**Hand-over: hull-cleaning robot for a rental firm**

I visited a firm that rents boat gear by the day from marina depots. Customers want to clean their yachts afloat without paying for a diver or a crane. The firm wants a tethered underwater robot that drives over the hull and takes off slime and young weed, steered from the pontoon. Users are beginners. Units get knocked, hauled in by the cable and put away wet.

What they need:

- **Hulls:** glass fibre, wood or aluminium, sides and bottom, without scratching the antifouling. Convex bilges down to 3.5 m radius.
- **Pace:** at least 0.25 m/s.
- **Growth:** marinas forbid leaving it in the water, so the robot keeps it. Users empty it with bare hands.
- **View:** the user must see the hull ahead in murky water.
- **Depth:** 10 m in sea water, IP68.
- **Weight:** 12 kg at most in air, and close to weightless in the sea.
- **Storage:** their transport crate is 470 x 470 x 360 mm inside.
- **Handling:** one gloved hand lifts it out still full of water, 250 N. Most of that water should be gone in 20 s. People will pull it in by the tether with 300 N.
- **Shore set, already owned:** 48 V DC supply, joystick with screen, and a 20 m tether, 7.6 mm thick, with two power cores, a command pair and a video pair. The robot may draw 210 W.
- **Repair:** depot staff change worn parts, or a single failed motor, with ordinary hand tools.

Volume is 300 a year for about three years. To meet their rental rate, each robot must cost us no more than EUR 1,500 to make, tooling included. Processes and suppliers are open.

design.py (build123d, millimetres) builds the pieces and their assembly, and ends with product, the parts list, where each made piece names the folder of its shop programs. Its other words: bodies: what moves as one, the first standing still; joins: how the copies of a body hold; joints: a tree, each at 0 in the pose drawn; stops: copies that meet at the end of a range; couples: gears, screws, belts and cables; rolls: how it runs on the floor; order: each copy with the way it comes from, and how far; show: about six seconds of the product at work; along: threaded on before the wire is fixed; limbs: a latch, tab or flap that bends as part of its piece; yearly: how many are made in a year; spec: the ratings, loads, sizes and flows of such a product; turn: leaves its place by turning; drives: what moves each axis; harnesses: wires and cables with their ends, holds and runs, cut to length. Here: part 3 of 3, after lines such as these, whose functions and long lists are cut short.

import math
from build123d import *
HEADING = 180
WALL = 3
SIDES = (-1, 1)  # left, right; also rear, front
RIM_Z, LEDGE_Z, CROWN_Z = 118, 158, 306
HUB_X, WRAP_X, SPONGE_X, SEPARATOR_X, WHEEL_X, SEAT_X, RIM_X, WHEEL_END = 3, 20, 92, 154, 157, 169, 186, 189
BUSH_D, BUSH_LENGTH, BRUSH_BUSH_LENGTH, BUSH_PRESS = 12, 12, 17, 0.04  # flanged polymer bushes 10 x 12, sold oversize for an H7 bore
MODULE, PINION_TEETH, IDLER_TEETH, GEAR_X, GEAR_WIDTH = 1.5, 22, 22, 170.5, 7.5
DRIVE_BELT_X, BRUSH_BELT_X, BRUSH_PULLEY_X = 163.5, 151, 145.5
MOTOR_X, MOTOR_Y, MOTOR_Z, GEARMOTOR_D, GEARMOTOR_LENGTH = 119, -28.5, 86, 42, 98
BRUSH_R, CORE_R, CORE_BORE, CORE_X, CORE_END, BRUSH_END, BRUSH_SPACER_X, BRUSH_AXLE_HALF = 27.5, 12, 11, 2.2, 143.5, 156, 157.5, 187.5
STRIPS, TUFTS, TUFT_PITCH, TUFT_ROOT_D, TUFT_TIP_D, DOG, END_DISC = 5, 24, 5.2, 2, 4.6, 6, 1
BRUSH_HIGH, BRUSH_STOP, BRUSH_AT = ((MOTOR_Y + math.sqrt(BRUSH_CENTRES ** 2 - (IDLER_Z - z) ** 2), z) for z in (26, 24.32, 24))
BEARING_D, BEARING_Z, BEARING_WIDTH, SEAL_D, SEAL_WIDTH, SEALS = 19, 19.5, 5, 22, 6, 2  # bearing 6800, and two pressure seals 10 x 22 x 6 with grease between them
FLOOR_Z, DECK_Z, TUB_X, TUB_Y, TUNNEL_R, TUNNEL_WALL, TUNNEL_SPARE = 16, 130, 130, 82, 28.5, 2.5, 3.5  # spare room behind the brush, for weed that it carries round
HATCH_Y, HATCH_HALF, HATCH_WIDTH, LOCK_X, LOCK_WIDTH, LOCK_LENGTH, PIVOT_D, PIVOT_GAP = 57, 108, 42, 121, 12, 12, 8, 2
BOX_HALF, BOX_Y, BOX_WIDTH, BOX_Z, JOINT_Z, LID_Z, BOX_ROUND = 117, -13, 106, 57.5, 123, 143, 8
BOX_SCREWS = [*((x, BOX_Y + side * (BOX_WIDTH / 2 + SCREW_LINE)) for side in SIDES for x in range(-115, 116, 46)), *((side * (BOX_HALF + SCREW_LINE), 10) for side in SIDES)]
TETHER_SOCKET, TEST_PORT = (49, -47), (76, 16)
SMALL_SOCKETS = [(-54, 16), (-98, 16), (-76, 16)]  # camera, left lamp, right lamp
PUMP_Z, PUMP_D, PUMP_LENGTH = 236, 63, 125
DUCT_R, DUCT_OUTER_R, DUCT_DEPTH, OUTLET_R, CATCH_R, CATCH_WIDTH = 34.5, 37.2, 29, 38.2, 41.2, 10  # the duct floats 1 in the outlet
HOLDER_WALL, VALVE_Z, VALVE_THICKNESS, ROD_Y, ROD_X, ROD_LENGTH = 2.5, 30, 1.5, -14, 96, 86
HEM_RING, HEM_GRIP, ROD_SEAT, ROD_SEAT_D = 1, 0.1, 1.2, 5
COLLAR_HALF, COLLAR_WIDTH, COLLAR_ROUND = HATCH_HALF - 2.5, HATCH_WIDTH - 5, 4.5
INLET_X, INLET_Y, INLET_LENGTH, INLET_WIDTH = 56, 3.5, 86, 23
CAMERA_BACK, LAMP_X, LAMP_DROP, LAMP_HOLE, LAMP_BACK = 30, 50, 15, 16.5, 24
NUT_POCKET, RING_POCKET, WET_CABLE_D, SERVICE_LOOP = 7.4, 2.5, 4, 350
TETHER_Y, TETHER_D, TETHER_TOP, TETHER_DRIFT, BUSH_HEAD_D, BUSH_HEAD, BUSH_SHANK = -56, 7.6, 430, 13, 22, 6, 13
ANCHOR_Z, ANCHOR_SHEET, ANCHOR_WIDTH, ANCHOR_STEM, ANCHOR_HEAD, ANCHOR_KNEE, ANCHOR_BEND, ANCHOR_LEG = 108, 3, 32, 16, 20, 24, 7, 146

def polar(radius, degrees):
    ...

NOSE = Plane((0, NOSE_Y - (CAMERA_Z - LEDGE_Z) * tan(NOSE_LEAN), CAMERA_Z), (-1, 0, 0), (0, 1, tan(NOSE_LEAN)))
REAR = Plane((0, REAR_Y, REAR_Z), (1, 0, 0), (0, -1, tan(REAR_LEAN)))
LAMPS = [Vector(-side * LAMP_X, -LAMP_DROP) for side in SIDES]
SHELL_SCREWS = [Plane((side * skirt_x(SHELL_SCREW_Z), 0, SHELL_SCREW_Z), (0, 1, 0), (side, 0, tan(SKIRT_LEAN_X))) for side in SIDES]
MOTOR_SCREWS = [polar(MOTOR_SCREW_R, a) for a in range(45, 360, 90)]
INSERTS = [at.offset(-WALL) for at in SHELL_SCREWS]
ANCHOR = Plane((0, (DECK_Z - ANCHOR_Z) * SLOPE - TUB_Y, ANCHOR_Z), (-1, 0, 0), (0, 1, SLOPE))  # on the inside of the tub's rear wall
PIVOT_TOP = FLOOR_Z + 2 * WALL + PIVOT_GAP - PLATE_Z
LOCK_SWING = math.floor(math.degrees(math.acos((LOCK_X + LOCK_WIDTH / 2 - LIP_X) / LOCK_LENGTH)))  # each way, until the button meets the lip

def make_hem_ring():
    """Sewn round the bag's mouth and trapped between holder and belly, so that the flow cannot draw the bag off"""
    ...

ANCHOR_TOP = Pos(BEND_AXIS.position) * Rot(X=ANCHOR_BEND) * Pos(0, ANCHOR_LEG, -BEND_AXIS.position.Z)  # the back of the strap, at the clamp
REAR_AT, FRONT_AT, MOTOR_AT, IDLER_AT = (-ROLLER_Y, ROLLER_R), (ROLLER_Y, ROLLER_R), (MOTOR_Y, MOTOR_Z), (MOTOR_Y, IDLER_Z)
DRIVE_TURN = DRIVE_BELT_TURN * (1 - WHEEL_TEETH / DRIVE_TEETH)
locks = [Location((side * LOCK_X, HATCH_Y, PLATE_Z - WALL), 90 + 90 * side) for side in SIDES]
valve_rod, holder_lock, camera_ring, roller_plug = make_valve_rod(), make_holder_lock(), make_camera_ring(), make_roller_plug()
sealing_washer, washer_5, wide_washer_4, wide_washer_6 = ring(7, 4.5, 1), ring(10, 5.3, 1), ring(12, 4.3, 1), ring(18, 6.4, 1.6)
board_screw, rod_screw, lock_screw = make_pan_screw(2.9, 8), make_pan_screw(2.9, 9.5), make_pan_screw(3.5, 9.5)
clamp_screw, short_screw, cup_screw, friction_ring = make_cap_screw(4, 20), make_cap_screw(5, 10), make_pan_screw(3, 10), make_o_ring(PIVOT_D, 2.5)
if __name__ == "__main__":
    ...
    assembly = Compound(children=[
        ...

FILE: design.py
        Pos(0, HATCH_Y, FLOOR_Z - HEM_RING) * make_hem_ring(),  # Hem ring-1
        *[at * holder_lock for at in locks],  # Holder lock
        *[at * Pos(Z=PIVOT_TOP - PIVOT_GAP / 2) * friction_ring for at in locks],  # Friction ring
        *[at * Pos(Z=PIVOT_TOP) * wide_washer_4 for at in locks],  # Pivot washer
        *[at * Pos(Z=PIVOT_TOP + 1) * lock_screw for at in locks],  # Lock screw
    ])
    assembly.locate(Rot(Z=HEADING))


def placed(*vector):
    """A point or direction of the layout, in the product's frame."""
    return [round(v, 4) for v in Vector(*vector).rotate(Axis.Z, HEADING)]


def copies(name, *numbers):
    return [f"{name}-{n}" for n in numbers]


def batch(name, size, which=1):
    """The first, second, ... set of so many copies."""
    return copies(name, *range(size * (which - 1) + 1, size * which + 1))


def put(names, way, travel):
    return {"put": [names] if isinstance(names, str) else names, "from": placed(way), "travel": travel}


UP, DOWN, BACK = Vector(0, 0, 1), Vector(0, 0, -1), Vector(0, -1, 0)
CLAMP = Plane(ANCHOR.location * ANCHOR_TOP * Pos(Z=ANCHOR_SHEET + TETHER_D / 2))  # its y is the tether's axis
HANDS = [(1, "left", Vector(-1, 0, 0)), (2, "right", Vector(1, 0, 0))]
HALF_ROLLERS = [(n + shift, f"{hand} {end}", out) for shift, end in ((0, "track"), (2, "front roller")) for n, hand, out in HANDS]


def across_shaft(out):
    """The way of a drive shaft's set screw and cross pin."""
    return (0, *tuple(polar(1, DRIVE_TURN))[:2]) if out.X else (1, 0, 0)


def cap_steps(n, motor, out):
    """A cap gets its bearing and seals, and its motor gets the drive shaft."""
    return [{"group": f"cap {n}", "steps": [{"put": [f"Motor cap-{n}"]}, put([f"Bearing outer ring-{n}", f"Bearing inner ring-{n}"], -out, 35),
                                            *(put(seal, out, 20) for seal in batch("Shaft seal", SEALS, n)),
                                            put(f"Anode-{n}", out, 15), put(f"Anode screw-{n}", out, 25), {"put": [f"Cap O-ring-{n}"], "in_place": "opened"}]},  # stretched on
            {"group": f"motor {n}", "steps": [{"put": [motor, motor.replace("-", " shaft-")]}, put(f"Drive shaft-{n}", out, 20), put(f"Set screw-{n}", across_shaft(out), 12)]}]


def bolt_motor(n, out):
    return [put(batch("Sealing washer", 4, n), out, 45), put(batch("Motor screw", 4, n), out, 70), put(f"Hub washer-{n}", out, 25), put(f"Drive pin-{n}", across_shaft(out), 20)]


def roller_steps(n, out):
    return {"group": f"half roller {n}", "steps": [
        {"put": [f"Half roller-{n}"]},
        *(put(name, out if n <= 2 else -out, 140) for name in (*batch("Thick float", 4, n), f"Thin float-{n}", f"Brush wrap-{n}", f"Sponge-{n}", f"Separator-{n}")),
        put(f"Track wheel-{n}", out, 25), put(f"Roller bush-{2 * n}", out, 20), put(f"Roller plug-{n}", -out, 20), put(f"Roller bush-{2 * n - 1}", -out, 20)]}


def brush_steps(n, out):
    return {"group": f"half brush {n}", "steps": [{"put": [f"Brush core-{n}"]}, put(batch("Strip brush", STRIPS, n), out, 150), put(f"Brush pulley-{n}", out, 15),
                                                  put(f"Brush disc-{n}", -out, 10), put(f"Brush bush-{2 * n - 1}", -out, 20), put(f"Brush bush-{2 * n}", out, 20)]}


def each_side(*steps):
    """Steps (piece, copies a side, travel) that are done from the left and from the right."""
    return [put(batch(name, size, n), out, travel) for n, _, out in HANDS for name, size, travel in steps]


# Machine screws in metal threads are set with medium threadlocker, which also keeps the sea out of the caps' bare M5. O-rings and seals are greased.
# Jointing compound goes where stainless heads, washers and studs bear on the caps, but neither in the threads nor under the anodes.
# The shut box is tested by vacuum at its port. Rollers and brush lie in a cradle on the bench until the side covers hold them.
# The hood goes on last, and comes off by its own two screws and the propeller cover.
ORDER = [
    {"put": ["Frame-1"]}, *(put(f"Shell insert-{n}", at.z_dir, 15) for n, at in enumerate(INSERTS, 1)), put(batch("Drain valve", 2, 2), DOWN, 130),
    put("Motor box-1", UP, 90), put("Robot board-1", UP, 80), put(batch("Board screw", 6), UP, 80),
    *(step for n, _, out in HANDS for step in (
        *cap_steps(n, f"Gearmotor-{n}", out),
        {"group": f"traction {n}", "steps": [{"put": [f"@motor {n}"]}, put(f"@cap {n}", out, 65), *bolt_motor(n, out)]},
        put(f"@traction {n}", out, 175), put(batch("Cap screw", 4, n), out, 75))),
    *cap_steps(3, "Pump motor-1", UP),
    {"group": "lid", "steps": [
        {"put": ["Box lid-1"]}, put("@cap 3", UP, 25), put(batch("Pump screw", 4), UP, 40), put("@motor 3", DOWN, 170), *bolt_motor(3, UP),
        put(["Tether socket-1", "Test port-1", *batch("Small socket", 3)], UP, 25), put(["Panel nut-4", *batch("Socket nut", 4)], DOWN, 25)]},
    put("Box O-ring-1", UP, 25), put("@lid", UP, 40), put(batch("Lid screw", len(BOX_SCREWS)), UP, 35),
    put("Tether anchor-1", ANCHOR.y_dir, 45), put(batch("Anchor washer", 2), -ANCHOR.z_dir, 20), put(batch("Anchor screw", 2), -ANCHOR.z_dir, 30),
    put("Duct seat-1", UP, 50), put("Seat screw-1", UP, 50), put("Propeller-1", UP, 30), put("Shaft washer-3", UP, 10), put("Shaft screw-3", UP, 15),
    *(roller_steps(n, out) for n, _, out in HALF_ROLLERS),
    *(step for k in (1, 2) for step in (
        {"group": f"roller {k}", "steps": [{"put": [f"Roller axle-{k}"]}, *(put(f"@half roller {2 * k - 2 + n}", out, 200) for n, _, out in HANDS)]}, put(f"@roller {k}", DOWN, 130))),
    *(brush_steps(n, out) for n, _, out in HANDS),
    {"group": "brush", "steps": [{"put": ["Brush axle-1"]}, *(put(f"@half brush {n}", out, 165) for n, _, out in HANDS)]},
    put("@brush", DOWN, 60),
    {"put": [*batch("Brush belt", 2), *batch("Drive belt", 2)], "in_place": "wound"},  # endless, looped on from the side
    *each_side(("Idler stud", 1, 50), ("Idler", 1, 50), ("Stud washer", 1, 15), ("Stud screw", 1, 60)),
    *each_side(("Drive pulley", 1, 35), ("Shaft washer", 1, 15), ("Shaft screw", 1, 25)),
    {"put": batch("Track", 2), "in_place": "wound"},  # endless, stretched over the wheels' rims
    {"group": "bag", "steps": [{"put": ["Filter bag-1"]}, put(batch("Bag gusset", 2), DOWN, 165), put("Hem ring-1", DOWN, 10)]},
    {"group": "filter", "steps": [
        {"put": ["Filter holder-1"]}, put("Inlet valve-1", UP, 10), put(batch("Valve rod", 2), UP, 10), put(batch("Rod screw", 2), UP, 15), put("Bag bracket-1", UP, 15),
        put("Bracket screw-1", DOWN, 35), put("Bracket washer-1", UP, 20), put("Bracket nut-1", UP, 20), put("@bag", UP, 160)]},
    put("@filter", DOWN, 175), put(batch("Holder lock", 2), DOWN, 25), *(put(batch(name, 2), UP, 130) for name in ("Friction ring", "Pivot washer", "Lock screw")),
    *each_side(("Drain valve", 1, 70)),
    *(step for n, _, out in HANDS for step in (
        put([*copies("Roller spacer", n, n + 2), f"Brush spacer-{n}"], out, 50), put(f"Side cover-{n}", out, 25), put([*copies("Cover washer", n, n + 2), f"Brush washer-{n}"], out, 25),
        put([*batch("Cover screw", 2, n), *copies("Axle screw", n, n + 2), f"Brush screw-{n}"], out, 70))),
    {"put": ["Hood seal-1"], "in_place": "wound"},
    {"group": "clamp", "steps": [{"put": ["Tether clamp-1"]}, put(batch("Clamp nut", 2), CLAMP.z_dir, 10)]},
    put("Tether plug-1", UP, 20), put("@clamp", CLAMP.y_dir, 40), put(batch("Clamp screw", 2), -CLAMP.z_dir, 30),
    {"group": "hood", "steps": [
        {"put": ["Shell-1"]}, put("Handle cup-1", -REAR.z_dir, 40), put(batch("Cup screw", 2), REAR.z_dir, 20), put(batch("Cup nut", 2), -REAR.z_dir, 20),
        put(batch("Handle post", 2), REAR.z_dir, 40), put("Handle-1", REAR.z_dir, 40),
        put(batch("Handle washer", 2), -REAR.z_dir, 20), put(batch("Handle screw", 2), -REAR.z_dir, 45),
        put(batch("Lamp", 2), NOSE.z_dir, 35), put(batch("Panel nut", 2), -NOSE.z_dir, 30),
        *(put(name, NOSE.z_dir, 45) for name in ("Camera-1", "Camera O-ring-1", "Camera ring-1")), *(put(name, -NOSE.z_dir, 40) for name in ("Camera O-ring-2", "Camera ring-2")),
        put(batch("Ring screw", 3), NOSE.z_dir, 35), put(batch("Ring nut", 3), -NOSE.z_dir, 50), put("Tether bush-1", UP, 20), put("Panel nut-3", DOWN, 20)]},
    put("@hood", UP, 180), *(put(f"{name}-{n}", at.z_dir, 35) for n, at in enumerate(SHELL_SCREWS, 1) for name in ("Shell washer", "Shell screw")),
    {**put("Propeller cover-1", UP, 45), "turn": {"at": [0, 0, CROWN_Z], "axis": [0, 0, 1], "angle": 90}},
]

# Rails: 48 V 4.4 A from the mains box ashore, whose switch cuts every drive, through the tether to J1 and a 6.3 A fuse.
#   With the tether's loss the robot draws 4.4 A at its ratings, and the controller holds the total there: it brings the pump up gently through Q1, and cuts back the tracks first.
#   Without that cap it would draw 6 A with both tracks at their limit, and 8.8 A for a moment with the pump at its limit too.
#   24 V 5 A from U8: left gearmotor on bridge U3 and J3, right gearmotor on bridge U4 and J4, 1.2 A each and 2.5 A at the limit.
#   48 V from switch Q1: pump motor on J5, 2.7 A; at 5.2 A in the motor, U9 and U10 latch Q1 off.
#   12 V 1 A from U1: camera on J6, lamps on J7 and J8. 5 V from U2: logic.
#   Commands come over the tether's RS-485 pair to J2; the camera's video pair goes straight up the tether. Each pair is twisted and screened; the screens are earthed ashore.
def on_board(ref):
    return {"board": "Robot board-1", "ref": ref}


def end(on, at, out, by="lead", **more):
    return {"on": on, "by": by, "at": placed(at), "out": placed(out), **more}


def lead(name, source, ref, pins, wire, amps, length, colours=("red", "black"), after="Box O-ring-1"):
    """A twisted pair from a motor or socket to a plug on the board; pins maps each net to its pin there. The lid's leads are plugged before it shuts."""
    return {"name": name, "after": after, "ends": {"unit": source, "board": on_board(ref)}, "runs": [{"via": ["unit", length, "board"], "cover": "twisted"}],
            "wires": [[net, f"unit.{k}", f"board.{pin}", f"{wire} {colour}", amps] for k, colour, (net, pin) in zip((1, 2), colours, pins.items())]}


def wet_cable(name, on, at, n, kind, cores, *way):
    """From camera or lamp to its M8 socket on the lid, in a service loop: long enough to lift the hood clear of the propeller and tip it forward."""
    return {"name": name, "after": "Clamp screw-2",
            "ends": {"unit": end(on, NOSE.from_local_coords(at), -NOSE.z_dir), "plug": end(f"Small socket-{n}", (*SMALL_SOCKETS[n - 1], LID_Z + 10), UP, "M8 4", keyed="coloured ring")},
            "runs": [["unit", SERVICE_LOOP, *(placed(point) for point in way), "plug"]], "cables": [{"kind": kind, "d": WET_CABLE_D, "from": "unit", "to": "plug", "cores": cores}]}


SOCKET_BACKS = [(*at, LID_Z - 9) for at in SMALL_SOCKETS]
TETHER_BACK = Vector(*TETHER_SOCKET, LID_Z - 12)
LAMP_CORES = [["AUX", "1", "1", "brown", 0.25], ["GND", "2", "3", "blue", 0.25]]
HARNESSES = [
    lead("Left motor lead", end("Gearmotor-1", (GEARMOTOR_LENGTH - MOTOR_X - 14, MOTOR_Y, MOTOR_Z + GEARMOTOR_D / 2), UP), "J3", {"LA": 1, "LB": 2}, "AWG20 silicone", 1.2, 62, after="Cap screw-8"),
    lead("Right motor lead", end("Gearmotor-2", (MOTOR_X - GEARMOTOR_LENGTH + 14, MOTOR_Y, MOTOR_Z + GEARMOTOR_D / 2), UP), "J4", {"RA": 1, "RB": 2}, "AWG20 silicone", 1.2, 62, after="Cap screw-8"),
    lead("Pump lead", end("Pump motor-1", (22, 10, PUMP_Z - PUMP_LENGTH), DOWN), "J5", {"+48V": 3, "PUMP": 1}, "AWG18 silicone", 2.7, 100),
    lead("Supply lead", end("Tether socket-1", TETHER_BACK + (4, 0), DOWN), "J1", {"VIN": 1, "GND": 4}, "AWG18 silicone", 4.4, 125),
    lead("Command lead", end("Tether socket-1", TETHER_BACK + (-2, 4), DOWN), "J2", {"A": 1, "B": 3}, "AWG24 silicone", 0.05, 145, ("green", "grey")),
    lead("Camera lead", end("Small socket-1", Vector(SOCKET_BACKS[0]) + (0, 1.5), DOWN), "J6", {"AUX": 1, "GND": 2}, "AWG24 silicone", 0.13, 120),
    lead("Left lamp lead", end("Small socket-2", SOCKET_BACKS[1], DOWN), "J7", {"AUX": 1, "GND": 2}, "AWG24 silicone", 0.25, 115),
    lead("Right lamp lead", end("Small socket-3", SOCKET_BACKS[2], DOWN), "J8", {"AUX": 1, "GND": 2}, "AWG24 silicone", 0.25, 115),
    {"name": "Video link", "after": "Panel nut-4",
     "ends": {"camera": end("Small socket-1", Vector(SOCKET_BACKS[0]) - (0, 1.5), DOWN), "tether": end("Tether socket-1", TETHER_BACK - (3, 3), DOWN, "solder")},
     "holds": {"tape": {"by": "tape", "on": "Box lid-1", "at": placed(-10, -48, LID_Z - WALL - 1.3), "along": placed(1, 0, 0)}},
     "runs": [{"via": ["camera", 105, placed(-48, -25, 125), "tape", 80, "tether"], "cover": "twisted"}],
     "wires": [["VIDP", "camera.1", "tether.1", "AWG26 silicone white", 0.01], ["VIDN", "camera.2", "tether.2", "AWG26 silicone yellow", 0.01]]},
    wet_cable("Camera cable", "Camera-1", (0, 0, -WALL / 2 - CAMERA_BACK), 1, "4x0.14 screened twisted-pair PUR cable",
              [["AUX", "1", "1", "brown", 0.13], ["VIDP", "2", "2", "white", 0.01], ["GND", "3", "3", "blue", 0.13], ["VIDN", "4", "4", "black", 0.01]], (-40, 95, 215), (-120, 50, 220), (-115, -10, 235)),
    wet_cable("Left lamp cable", "Lamp-1", LAMPS[0] - (0, 0, LAMP_BACK), 2, "2x0.25 PUR cable", LAMP_CORES, (-95, 85, 225), (-120, 0, 245), (-100, -50, 250)),
    wet_cable("Right lamp cable", "Lamp-2", LAMPS[1] - (0, 0, LAMP_BACK), 3, "2x0.25 PUR cable", LAMP_CORES, (10, 85, 195), (-80, 80, 230), (-100, 40, 255)),
    {"name": "Tether", "after": "Tether plug-1",
     "ends": {"plug": end("Tether socket-1", (*TETHER_SOCKET, LID_Z + 32), UP, "M17 6", drawn="Tether plug-1", fitted_in_place=True), "shore": {"by": "open", "at": placed(TETHER_DRIFT, TETHER_Y, TETHER_TOP), "out": placed(DOWN.rotate(Axis.Y, 9))}},
     "holds": {"clamp": {"by": "Tether clamp-1", "at": placed(CLAMP.origin), "along": placed(CLAMP.y_dir), "after": "@clamp"}},
     "runs": [["plug", 124, "clamp", 154, "shore"]],
     "cables": [{"kind": "6x0.25 screened twisted-pair PUR tether, aramid-cored, pink", "d": TETHER_D, "from": "plug", "to": "shore",
                 "cores": [[net, str(k), str(k), colour, amps] for k, (net, colour, amps) in enumerate((
                     ("VIN", "red 1.5 mm2", 4.4), ("GND", "black 1.5 mm2", 4.4), ("A", "green", 0.05), ("B", "grey", 0.05), ("VIDP", "white", 0.01), ("VIDN", "yellow", 0.01)), 1)]}]},
]

WHITE, GREY, BLACK, STEEL = "#eceef2 plastic", "#6a6d72 plastic", "black plastic", "stainless steel"
MADE = {
    "Shell": ("ASA", GREY), "Frame": ("ASA", WHITE), "Side cover": ("ASA", WHITE), "Handle": ("HDPE", WHITE), "Handle post": ("acetal (POM)", WHITE),
    "Half roller": ("ASA", WHITE), "Track wheel": ("ASA", WHITE), "Separator": ("PP", "#e6e2c4 plastic"), "Thick float": ("foam", "#3f74b8 foam"), "Thin float": ("foam", "#3f74b8 foam"),
    "Brush wrap": ("rubber NR", "#7a6230 rubber"), "Sponge": ("foam", "#b9b890 foam"), "Track": ("rubber NR", "#6e5a2e rubber"),
    "Roller axle": ("stainless steel 316", STEEL), "Roller spacer": ("acetal (POM)", WHITE), "Brush axle": ("stainless steel 316", STEEL), "Brush spacer": ("acetal (POM)", WHITE),
    "Brush core": ("PVC", "grey plastic"), "Brush pulley": ("acetal (POM)", WHITE), "Drive pulley": ("acetal (POM)", WHITE), "Idler": ("acetal (POM)", WHITE), "Idler stud": ("stainless steel 316", STEEL),
    "Motor cap": ("aluminium 6061-T6", "anodised aluminium"), "Drive shaft": ("stainless steel 316", STEEL), "Motor box": ("PP-GF30", BLACK), "Box lid": ("PP-GF30", BLACK),
    "Robot board": ("FR4", "green plastic"), "Propeller": ("PA12", "#efe6c8 plastic"), "Propeller cover": ("PA12", WHITE),
    "Filter holder": ("ASA", WHITE), "Inlet valve": ("rubber EPDM", "black rubber"), "Valve rod": ("stainless steel 316", STEEL), "Holder lock": ("PA12", WHITE),
    "Bag bracket": ("stainless steel 316", STEEL), "Filter bag": ("fabric", "white fabric"), "Camera ring": ("acetal (POM)", BLACK),
    "Tether bush": ("acetal (POM)", "#b8bcc2 plastic"), "Tether anchor": ("stainless steel 316", STEEL), "Tether clamp": ("PA12", "yellow plastic"),
    "Roller plug": ("ASA", WHITE), "Hem ring": ("PP", WHITE), "Brush disc": ("PP", WHITE),
    "Handle cup": ("ASA", GREY), "Duct seat": ("PA12", WHITE), "Bag gusset": ("fabric", "white fabric"),
}
STANDARD = {
    "Handle screw": "ISO4762 M6x30", "Cover screw": "TAPPING 4.2x19", "Pump screw": "TAPPING 4.2x19", "Cap screw": "TAPPING 4.2x25", "Lid screw": "TAPPING 3.5x13",
    "Board screw": "TAPPING 2.9x8", "Rod screw": "TAPPING 2.9x9.5", "Cover washer": "ISO7089 M5", "Stud washer": "ISO7089 M5", "Brush screw": "ISO4762 M5x20",
    "Stud screw": "ISO4762 M5x45", "Motor screw": "ISO4762 M4x30", "Set screw": "ISO4026 M4x5", "Shaft screw": "ISO7045 M4x10",
    "Anchor screw": "ISO4762 M5x10", "Anchor washer": "ISO7089 M5", "Seat screw": "ISO4762 M5x10", "Anode screw": "ISO4762 M5x12", "Cup screw": "ISO7045 M3x10", "Cup nut": "ISO10511 M3",
    "Clamp screw": "ISO4762 M4x20", "Ring screw": "ISO4762 M4x20", "Lock screw": "TAPPING 3.5x9.5", "Friction ring": "ORING 8x2.5",
    "Clamp nut": "ISO10511 M4", "Ring nut": "ISO10511 M4", "Bracket screw": "ISO4762 M6x16", "Bracket washer": "ISO7089 M6", "Bracket nut": "ISO7040 M6",
    "Shell screw": "ISO7045 M4x12", "Shell washer": "ISO7089 M4", "Shell insert": "INSERT M4x8", "Drive pin": "ISO2338 3x18",
    "Bearing outer ring": "BEARING 6800", "Bearing inner ring": "BEARING 6800", "Cap O-ring": "ORING 47x2", "Camera O-ring": "ORING 44x2",
}  # all screws, nuts, washers, pins and inserts in A4 stainless


def unit(name, material, finish, grams, *threads):
    return {"bought": name, "material": material, "finish": finish, "grams": grams, **({"threads": list(threads)} if threads else {})}


def thread(male, d, pitch, length, at=(0, 0)):
    x, y = tuple(at)[:2]
    return {"male": male, "d": d, "pitch": pitch, "from": [x, y, 0], "to": [x, y, length]}


PLANNED = {"Tether bush": {"threads": [thread(True, 16, 1.5, -BUSH_SHANK)]}}
MOTOR_FACE = [thread(False, 4, 0.7, -9, at) for at in MOTOR_SCREWS]
GEARMOTOR = "DC gear motor 42 mm, 24 V 30 W, 24:1, 156 rpm, 1.1 N m"
PUMP_MOTOR = "DC motor 63 x 125, 48 V 130 W, 3000 rpm, 0.32 N m"
UNITS = {
    "Gearmotor": unit(GEARMOTOR, "steel", "zinc steel", 500, *MOTOR_FACE), "Gearmotor shaft": unit(GEARMOTOR, "steel", STEEL, 14),
    "Pump motor": unit(PUMP_MOTOR, "steel", "black paint", 1300, *MOTOR_FACE), "Pump motor shaft": unit(PUMP_MOTOR, "steel", STEEL, 14),
    "Shaft seal": unit("twin-lip pressure shaft seal BABSL 10x22x6, NBR with stainless spring, 3 bar at 3000 rpm", "rubber NBR", "black rubber", 3),
    "Drain valve": unit("umbrella check valve 46 mm for a 3 mm wall, silicone 60 Shore, opens at 1 mbar", "silicone", "black rubber", 3),
    "Hub washer": unit("shim washer DIN 988 8x14x1, A4 stainless", "stainless steel 316", STEEL, 0.8),
    "Anode": unit("zinc disc anode 16 x 6, bored 5.5", "zinc", "zinc steel", 7.6),
    "Brush washer": unit("heavy washer DIN 7349 M5, A4 stainless", "stainless steel 316", STEEL, 2.5),
    "Box O-ring": unit("O-ring 210x2, NBR 70", "rubber NBR", "black rubber", 3),
    "Drive belt": unit("timing belt 10 T5-440, polyurethane", "TPU", "#d8cfb0 rubber", 10), "Brush belt": unit("timing belt 10 T5-150, polyurethane", "TPU", "#d8cfb0 rubber", 4),
    **{name: unit(f"flanged polymer plain bush 10x12x{length}", "acetal (POM)", "dark grey plastic", 1) for name, length in (("Roller bush", BUSH_LENGTH), ("Brush bush", BRUSH_BUSH_LENGTH))},
    "Strip brush": unit("tufted nylon strip brush, 24 tufts of 46 filaments 0.25, T back, 19.5 high, 135 long", "PA6", WHITE, 4),
    "Sealing washer": unit("bonded sealing washer M4, 4.5x7x1, stainless with an NBR lip", "stainless steel 316", STEEL, 0.2),
    "Hood seal": unit("self-adhesive EPDM foam D-profile 9 x 6, 1430 long", "foam", "black foam", 20),
    "Test port": unit("IP68 M8 vacuum test port with gasket and screw cap", "stainless steel 316", STEEL, 9, thread(True, 8, 0.5, -9)),
    **{name: unit("wide washer DIN 9021 M4, A4 stainless", "stainless steel 316", STEEL, 1) for name in ("Shaft washer", "Pivot washer")},
    "Handle washer": unit("wide washer DIN 9021 M6, A4 stainless", "stainless steel 316", STEEL, 3),
    "Axle screw": unit("slotted pan screw ISO 1580 M5x25, A4 stainless", "stainless steel 316", STEEL, 5, thread(True, 5, 0.8, -25)),
    "Camera": unit("ball camera 46 mm, IP68, 12 V 1.5 W, balanced video", "PC", BLACK, 90),
    "Lamp": unit("sealed LED lamp M16, IP69K, 12 V 3 W, 400 lm", "stainless steel 316", STEEL, 30, thread(True, 16, 1.5, -18)),
    "Panel nut": unit("polyamide locknut M16x1.5", "PA6", BLACK, 1, thread(False, 16, 1.5, 5)),
    "Socket nut": unit("panel nut M8x0.5, stainless", "stainless steel 316", STEEL, 1, thread(False, 8, 0.5, 3)),
    "Tether socket": unit("IP68 panel socket with gasket and leads, 6 poles, 60 V 10 A", "PA6", BLACK, 15, thread(True, 16, 1.5, -12), thread(True, 20, 1.5, 14)),
    "Tether plug": unit("IP68 cable plug, 6 poles, 60 V 10 A", "PA6", WHITE, 20, {**thread(False, 20, 1.5, 14), "from": [0, 0, 5]}),
    "Small socket": unit("IP68 M8 panel socket with gasket and leads, 4 poles, 30 V 4 A", "stainless steel 316", STEEL, 8, thread(True, 8, 0.5, -9)),
}


def shaft_body(n, *others):
    return [*others, *(f"{name}-{n}" for name in ("Drive shaft", "Set screw", "Bearing inner ring", "Hub washer", "Drive pin", "Shaft washer", "Shaft screw"))]


def joint(name, at, axis=(-1, 0, 0), **more):
    return {"name": name, "type": "hinge", "on": "frame", "moves": name, "at": placed(at), "axis": placed(axis), **more}


product = {
    "name": "Sail One hull-cleaning robot",
    "yearly": 300,
    "pieces": {**{name: {"folder": name.lower().replace(" ", "_"), "material": material, "finish": finish, **PLANNED.get(name, {})} for name, (material, finish) in MADE.items()},
               **{name: {"bought": size, **({} if size.startswith("ORING") else {"material": "stainless steel 316", "finish": STEEL})} for name, size in STANDARD.items()}, **UNITS},
    "bodies": {
        "frame": ["Frame-1"],
        **{body: [*(f"{name}-{n}" for name in ("Half roller", "Roller plug", "Track wheel", "Thin float", "Brush wrap", "Sponge", "Separator")), *batch("Thick float", 4, n), *batch("Roller bush", 2, n)]
           for n, body, _ in HALF_ROLLERS},
        **{f"{hand} motor": shaft_body(n, f"Drive pulley-{n}", f"Gearmotor shaft-{n}") for n, hand, _ in HANDS},
        **{f"{hand} idler": [f"Idler-{n}"] for n, hand, _ in HANDS},
        **{f"{hand} brush": [f"Brush core-{n}", f"Brush disc-{n}", f"Brush pulley-{n}", *batch("Strip brush", STRIPS, n), *batch("Brush bush", 2, n)] for n, hand, _ in HANDS},
        **{f"{hand} lock": [f"{name}-{n}" for name in ("Holder lock", "Friction ring", "Pivot washer", "Lock screw")] for n, hand, _ in HANDS},
        "propeller": shaft_body(3, "Propeller-1", "Pump motor shaft-1"),
        "camera": ["Camera-1"],
        "filter": [*(f"{name}-1" for name in ("Filter holder", "Inlet valve", "Bag bracket", "Bracket screw", "Bracket washer", "Bracket nut", "Filter bag", "Hem ring")),
                   *batch("Bag gusset", 2), *batch("Valve rod", 2), *batch("Rod screw", 2)],
    },
    "joins": [
        *(pair for n, _, _ in HALF_ROLLERS for pair in (
            [f"Roller bush-{2 * n - 1}", f"Roller plug-{n}", "press"], [f"Roller bush-{2 * n}", f"Track wheel-{n}", "press"],
            [f"Brush wrap-{n}", f"Half roller-{n}", "press"], [f"Sponge-{n}", f"Thin float-{n}", "press"])),
        *(pair for n, _, _ in HANDS for pair in (
            [f"Brush bush-{2 * n - 1}", f"Brush core-{n}", "press"], [f"Brush bush-{2 * n}", f"Brush core-{n}", "press"], [f"Brush bush-{2 * n}", f"Brush pulley-{n}", "press"])),
        *([copy, f"Motor cap-{n}", "press"] for n in (1, 2, 3) for copy in (f"Bearing outer ring-{n}", *batch("Shaft seal", SEALS, n))),
        *([f"Drive pin-{n}", f"Drive shaft-{n}", "press"] for n in (1, 2, 3)),  # m6 in H7
        *([copy, "Frame-1", "press"] for copy in batch("Shell insert", 2)),  # knurled, set in hot
        *([copy, "Frame-1", "snap"] for copy in batch("Drain valve", 4)),
        ["Propeller cover-1", "Shell-1", "snap"],  # a bayonet with two detents
        ["Hood seal-1", "Frame-1", "glue"],
        *(["Filter bag-1", other, "sew"] for other in ("Hem ring-1", *batch("Bag gusset", 2))),
        ["Hem ring-1", "Filter holder-1", "press"],  # pushed over the collar by hand
    ],
    "joints": [
        *(joint(f"{hand} {name}", (out.X * x, *at)) for _, hand, out in HANDS for name, x, at in (
            ("track", SPONGE_X, REAR_AT), ("front roller", SPONGE_X, FRONT_AT), ("motor", MOTOR_X + BEARING_Z, MOTOR_AT), ("idler", DRIVE_BELT_X, IDLER_AT), ("brush", BRUSH_END / 2, BRUSH_AT))),
        joint("propeller", (0, 0, PUMP_Z + BEARING_Z), UP),
        joint("camera", NOSE.offset(-WALL / 2).origin, NOSE.z_dir, type="ball", range={"tilt": [-16, 16], "lean": [-16, 16], "turn": [-10, 10]}, holds_by=["Camera O-ring-1", "Camera-1"]),
        *(joint(f"{hand} lock", (out.X * LOCK_X, HATCH_Y, FLOOR_Z - WALL), UP, range=[-LOCK_SWING, LOCK_SWING], holds_by=[f"Friction ring-{n}", "Frame-1"]) for n, hand, out in HANDS),
        joint("filter", (0, HATCH_Y, FLOOR_Z), DOWN, type="slide", range=[0, 175], comes_out=True, lifted=True,
              after={"left lock": 90, "right lock": 90}, holds_by=["Holder lock-1", "Filter holder-1"]),
    ],
    "stops": [{"joint": f"{hand} lock", "at": way * LOCK_SWING, "between": [f"Holder lock-{n}", "Frame-1"]} for n, hand, _ in HANDS for way in SIDES],
    "couples": [couple for n, hand, _ in HANDS for couple in (
        {"follows": f"{hand} motor", "drive": f"{hand} track", "between": [f"Drive pulley-{n}", f"Track wheel-{n}"], "belt": f"Drive belt-{n}"},
        {"follows": f"{hand} front roller", "drive": f"{hand} track", "between": copies("Track wheel", n + 2, n), "belt": f"Track-{n}"},
        {"follows": f"{hand} idler", "drive": f"{hand} motor", "ratio": -PINION_TEETH / IDLER_TEETH, "between": [f"Idler-{n}", f"Drive pulley-{n}"]},
        {"follows": f"{hand} brush", "drive": f"{hand} idler", "between": [f"Brush pulley-{n}", f"Idler-{n}"], "belt": f"Brush belt-{n}"})],
    "limbs": [{"name": "inlet valve", "of": "Inlet valve-1", "box": [[-COLLAR_HALF, ROD_Y + 5, -1], [COLLAR_HALF, COLLAR_WIDTH / 2, 3]],
               "at": placed(0, HATCH_Y + ROD_Y + 5, VALVE_Z + VALVE_THICKNESS), "axis": placed(1, 0, 0), "range": [0, 60]}],
    "rolls": {"along": placed(0, 1, 0), "wheels": [[body, f"Sponge-{n}"] for n, body, _ in HALF_ROLLERS]},  # the tracks carry it too
    "drives": [*({"joint": f"{hand} track", "by": [f"Gearmotor-{n}", f"Gearmotor shaft-{n}"], "rated": 3, "peak": 6, "speed": 300} for n, hand, _ in HANDS),
               {"joint": "propeller", "by": ["Pump motor-1", "Pump motor shaft-1"], "rated": 0.32, "peak": 0.6, "speed": 18000}],
    "harnesses": HARNESSES,
    "order": ORDER,
    "show": [
        {"move": {"camera.tilt": -10}, "seconds": 0.4},
        {"light": True, "seconds": 0.3},
        {"move": {"propeller": 720, "inlet valve": 50}, "seconds": 0.8},
        {"move": {"roll": 400, "propeller": 2880}, "seconds": 2, "steady": True},
        {"move": {"roll": 0, "propeller": 5040}, "seconds": 2, "steady": True},
        {"move": {"propeller": 5400, "inlet valve": 0}, "seconds": 0.8},
    ],
    "spec": {"size": [425, 425, 320], "grams": 9500, "volts": 48, "watts": 210, "ip": 68,
             "loads": [{"on": "Handle-1", "newtons": 250, "way": placed(BACK)},  # lifted out full of water
                       {"on": "Tether clamp-1", "newtons": 300, "way": placed(CLAMP.y_dir), "at": placed(CLAMP.origin)},  # hauled at three times its weight, through the bush; the cable alone bears 1200
                       {"in": "Motor box-1", "bar": 1}],  # 10 m of water, which presses from outside
             "flows": [{"of": "sea water", "bar": 0.1, "in": placed(INLET_X, HATCH_Y + INLET_Y, FLOOR_Z), "out": placed(DUCT_R - 8, 0, CROWN_Z - 8), "open": {"inlet valve": 60}}]},
}
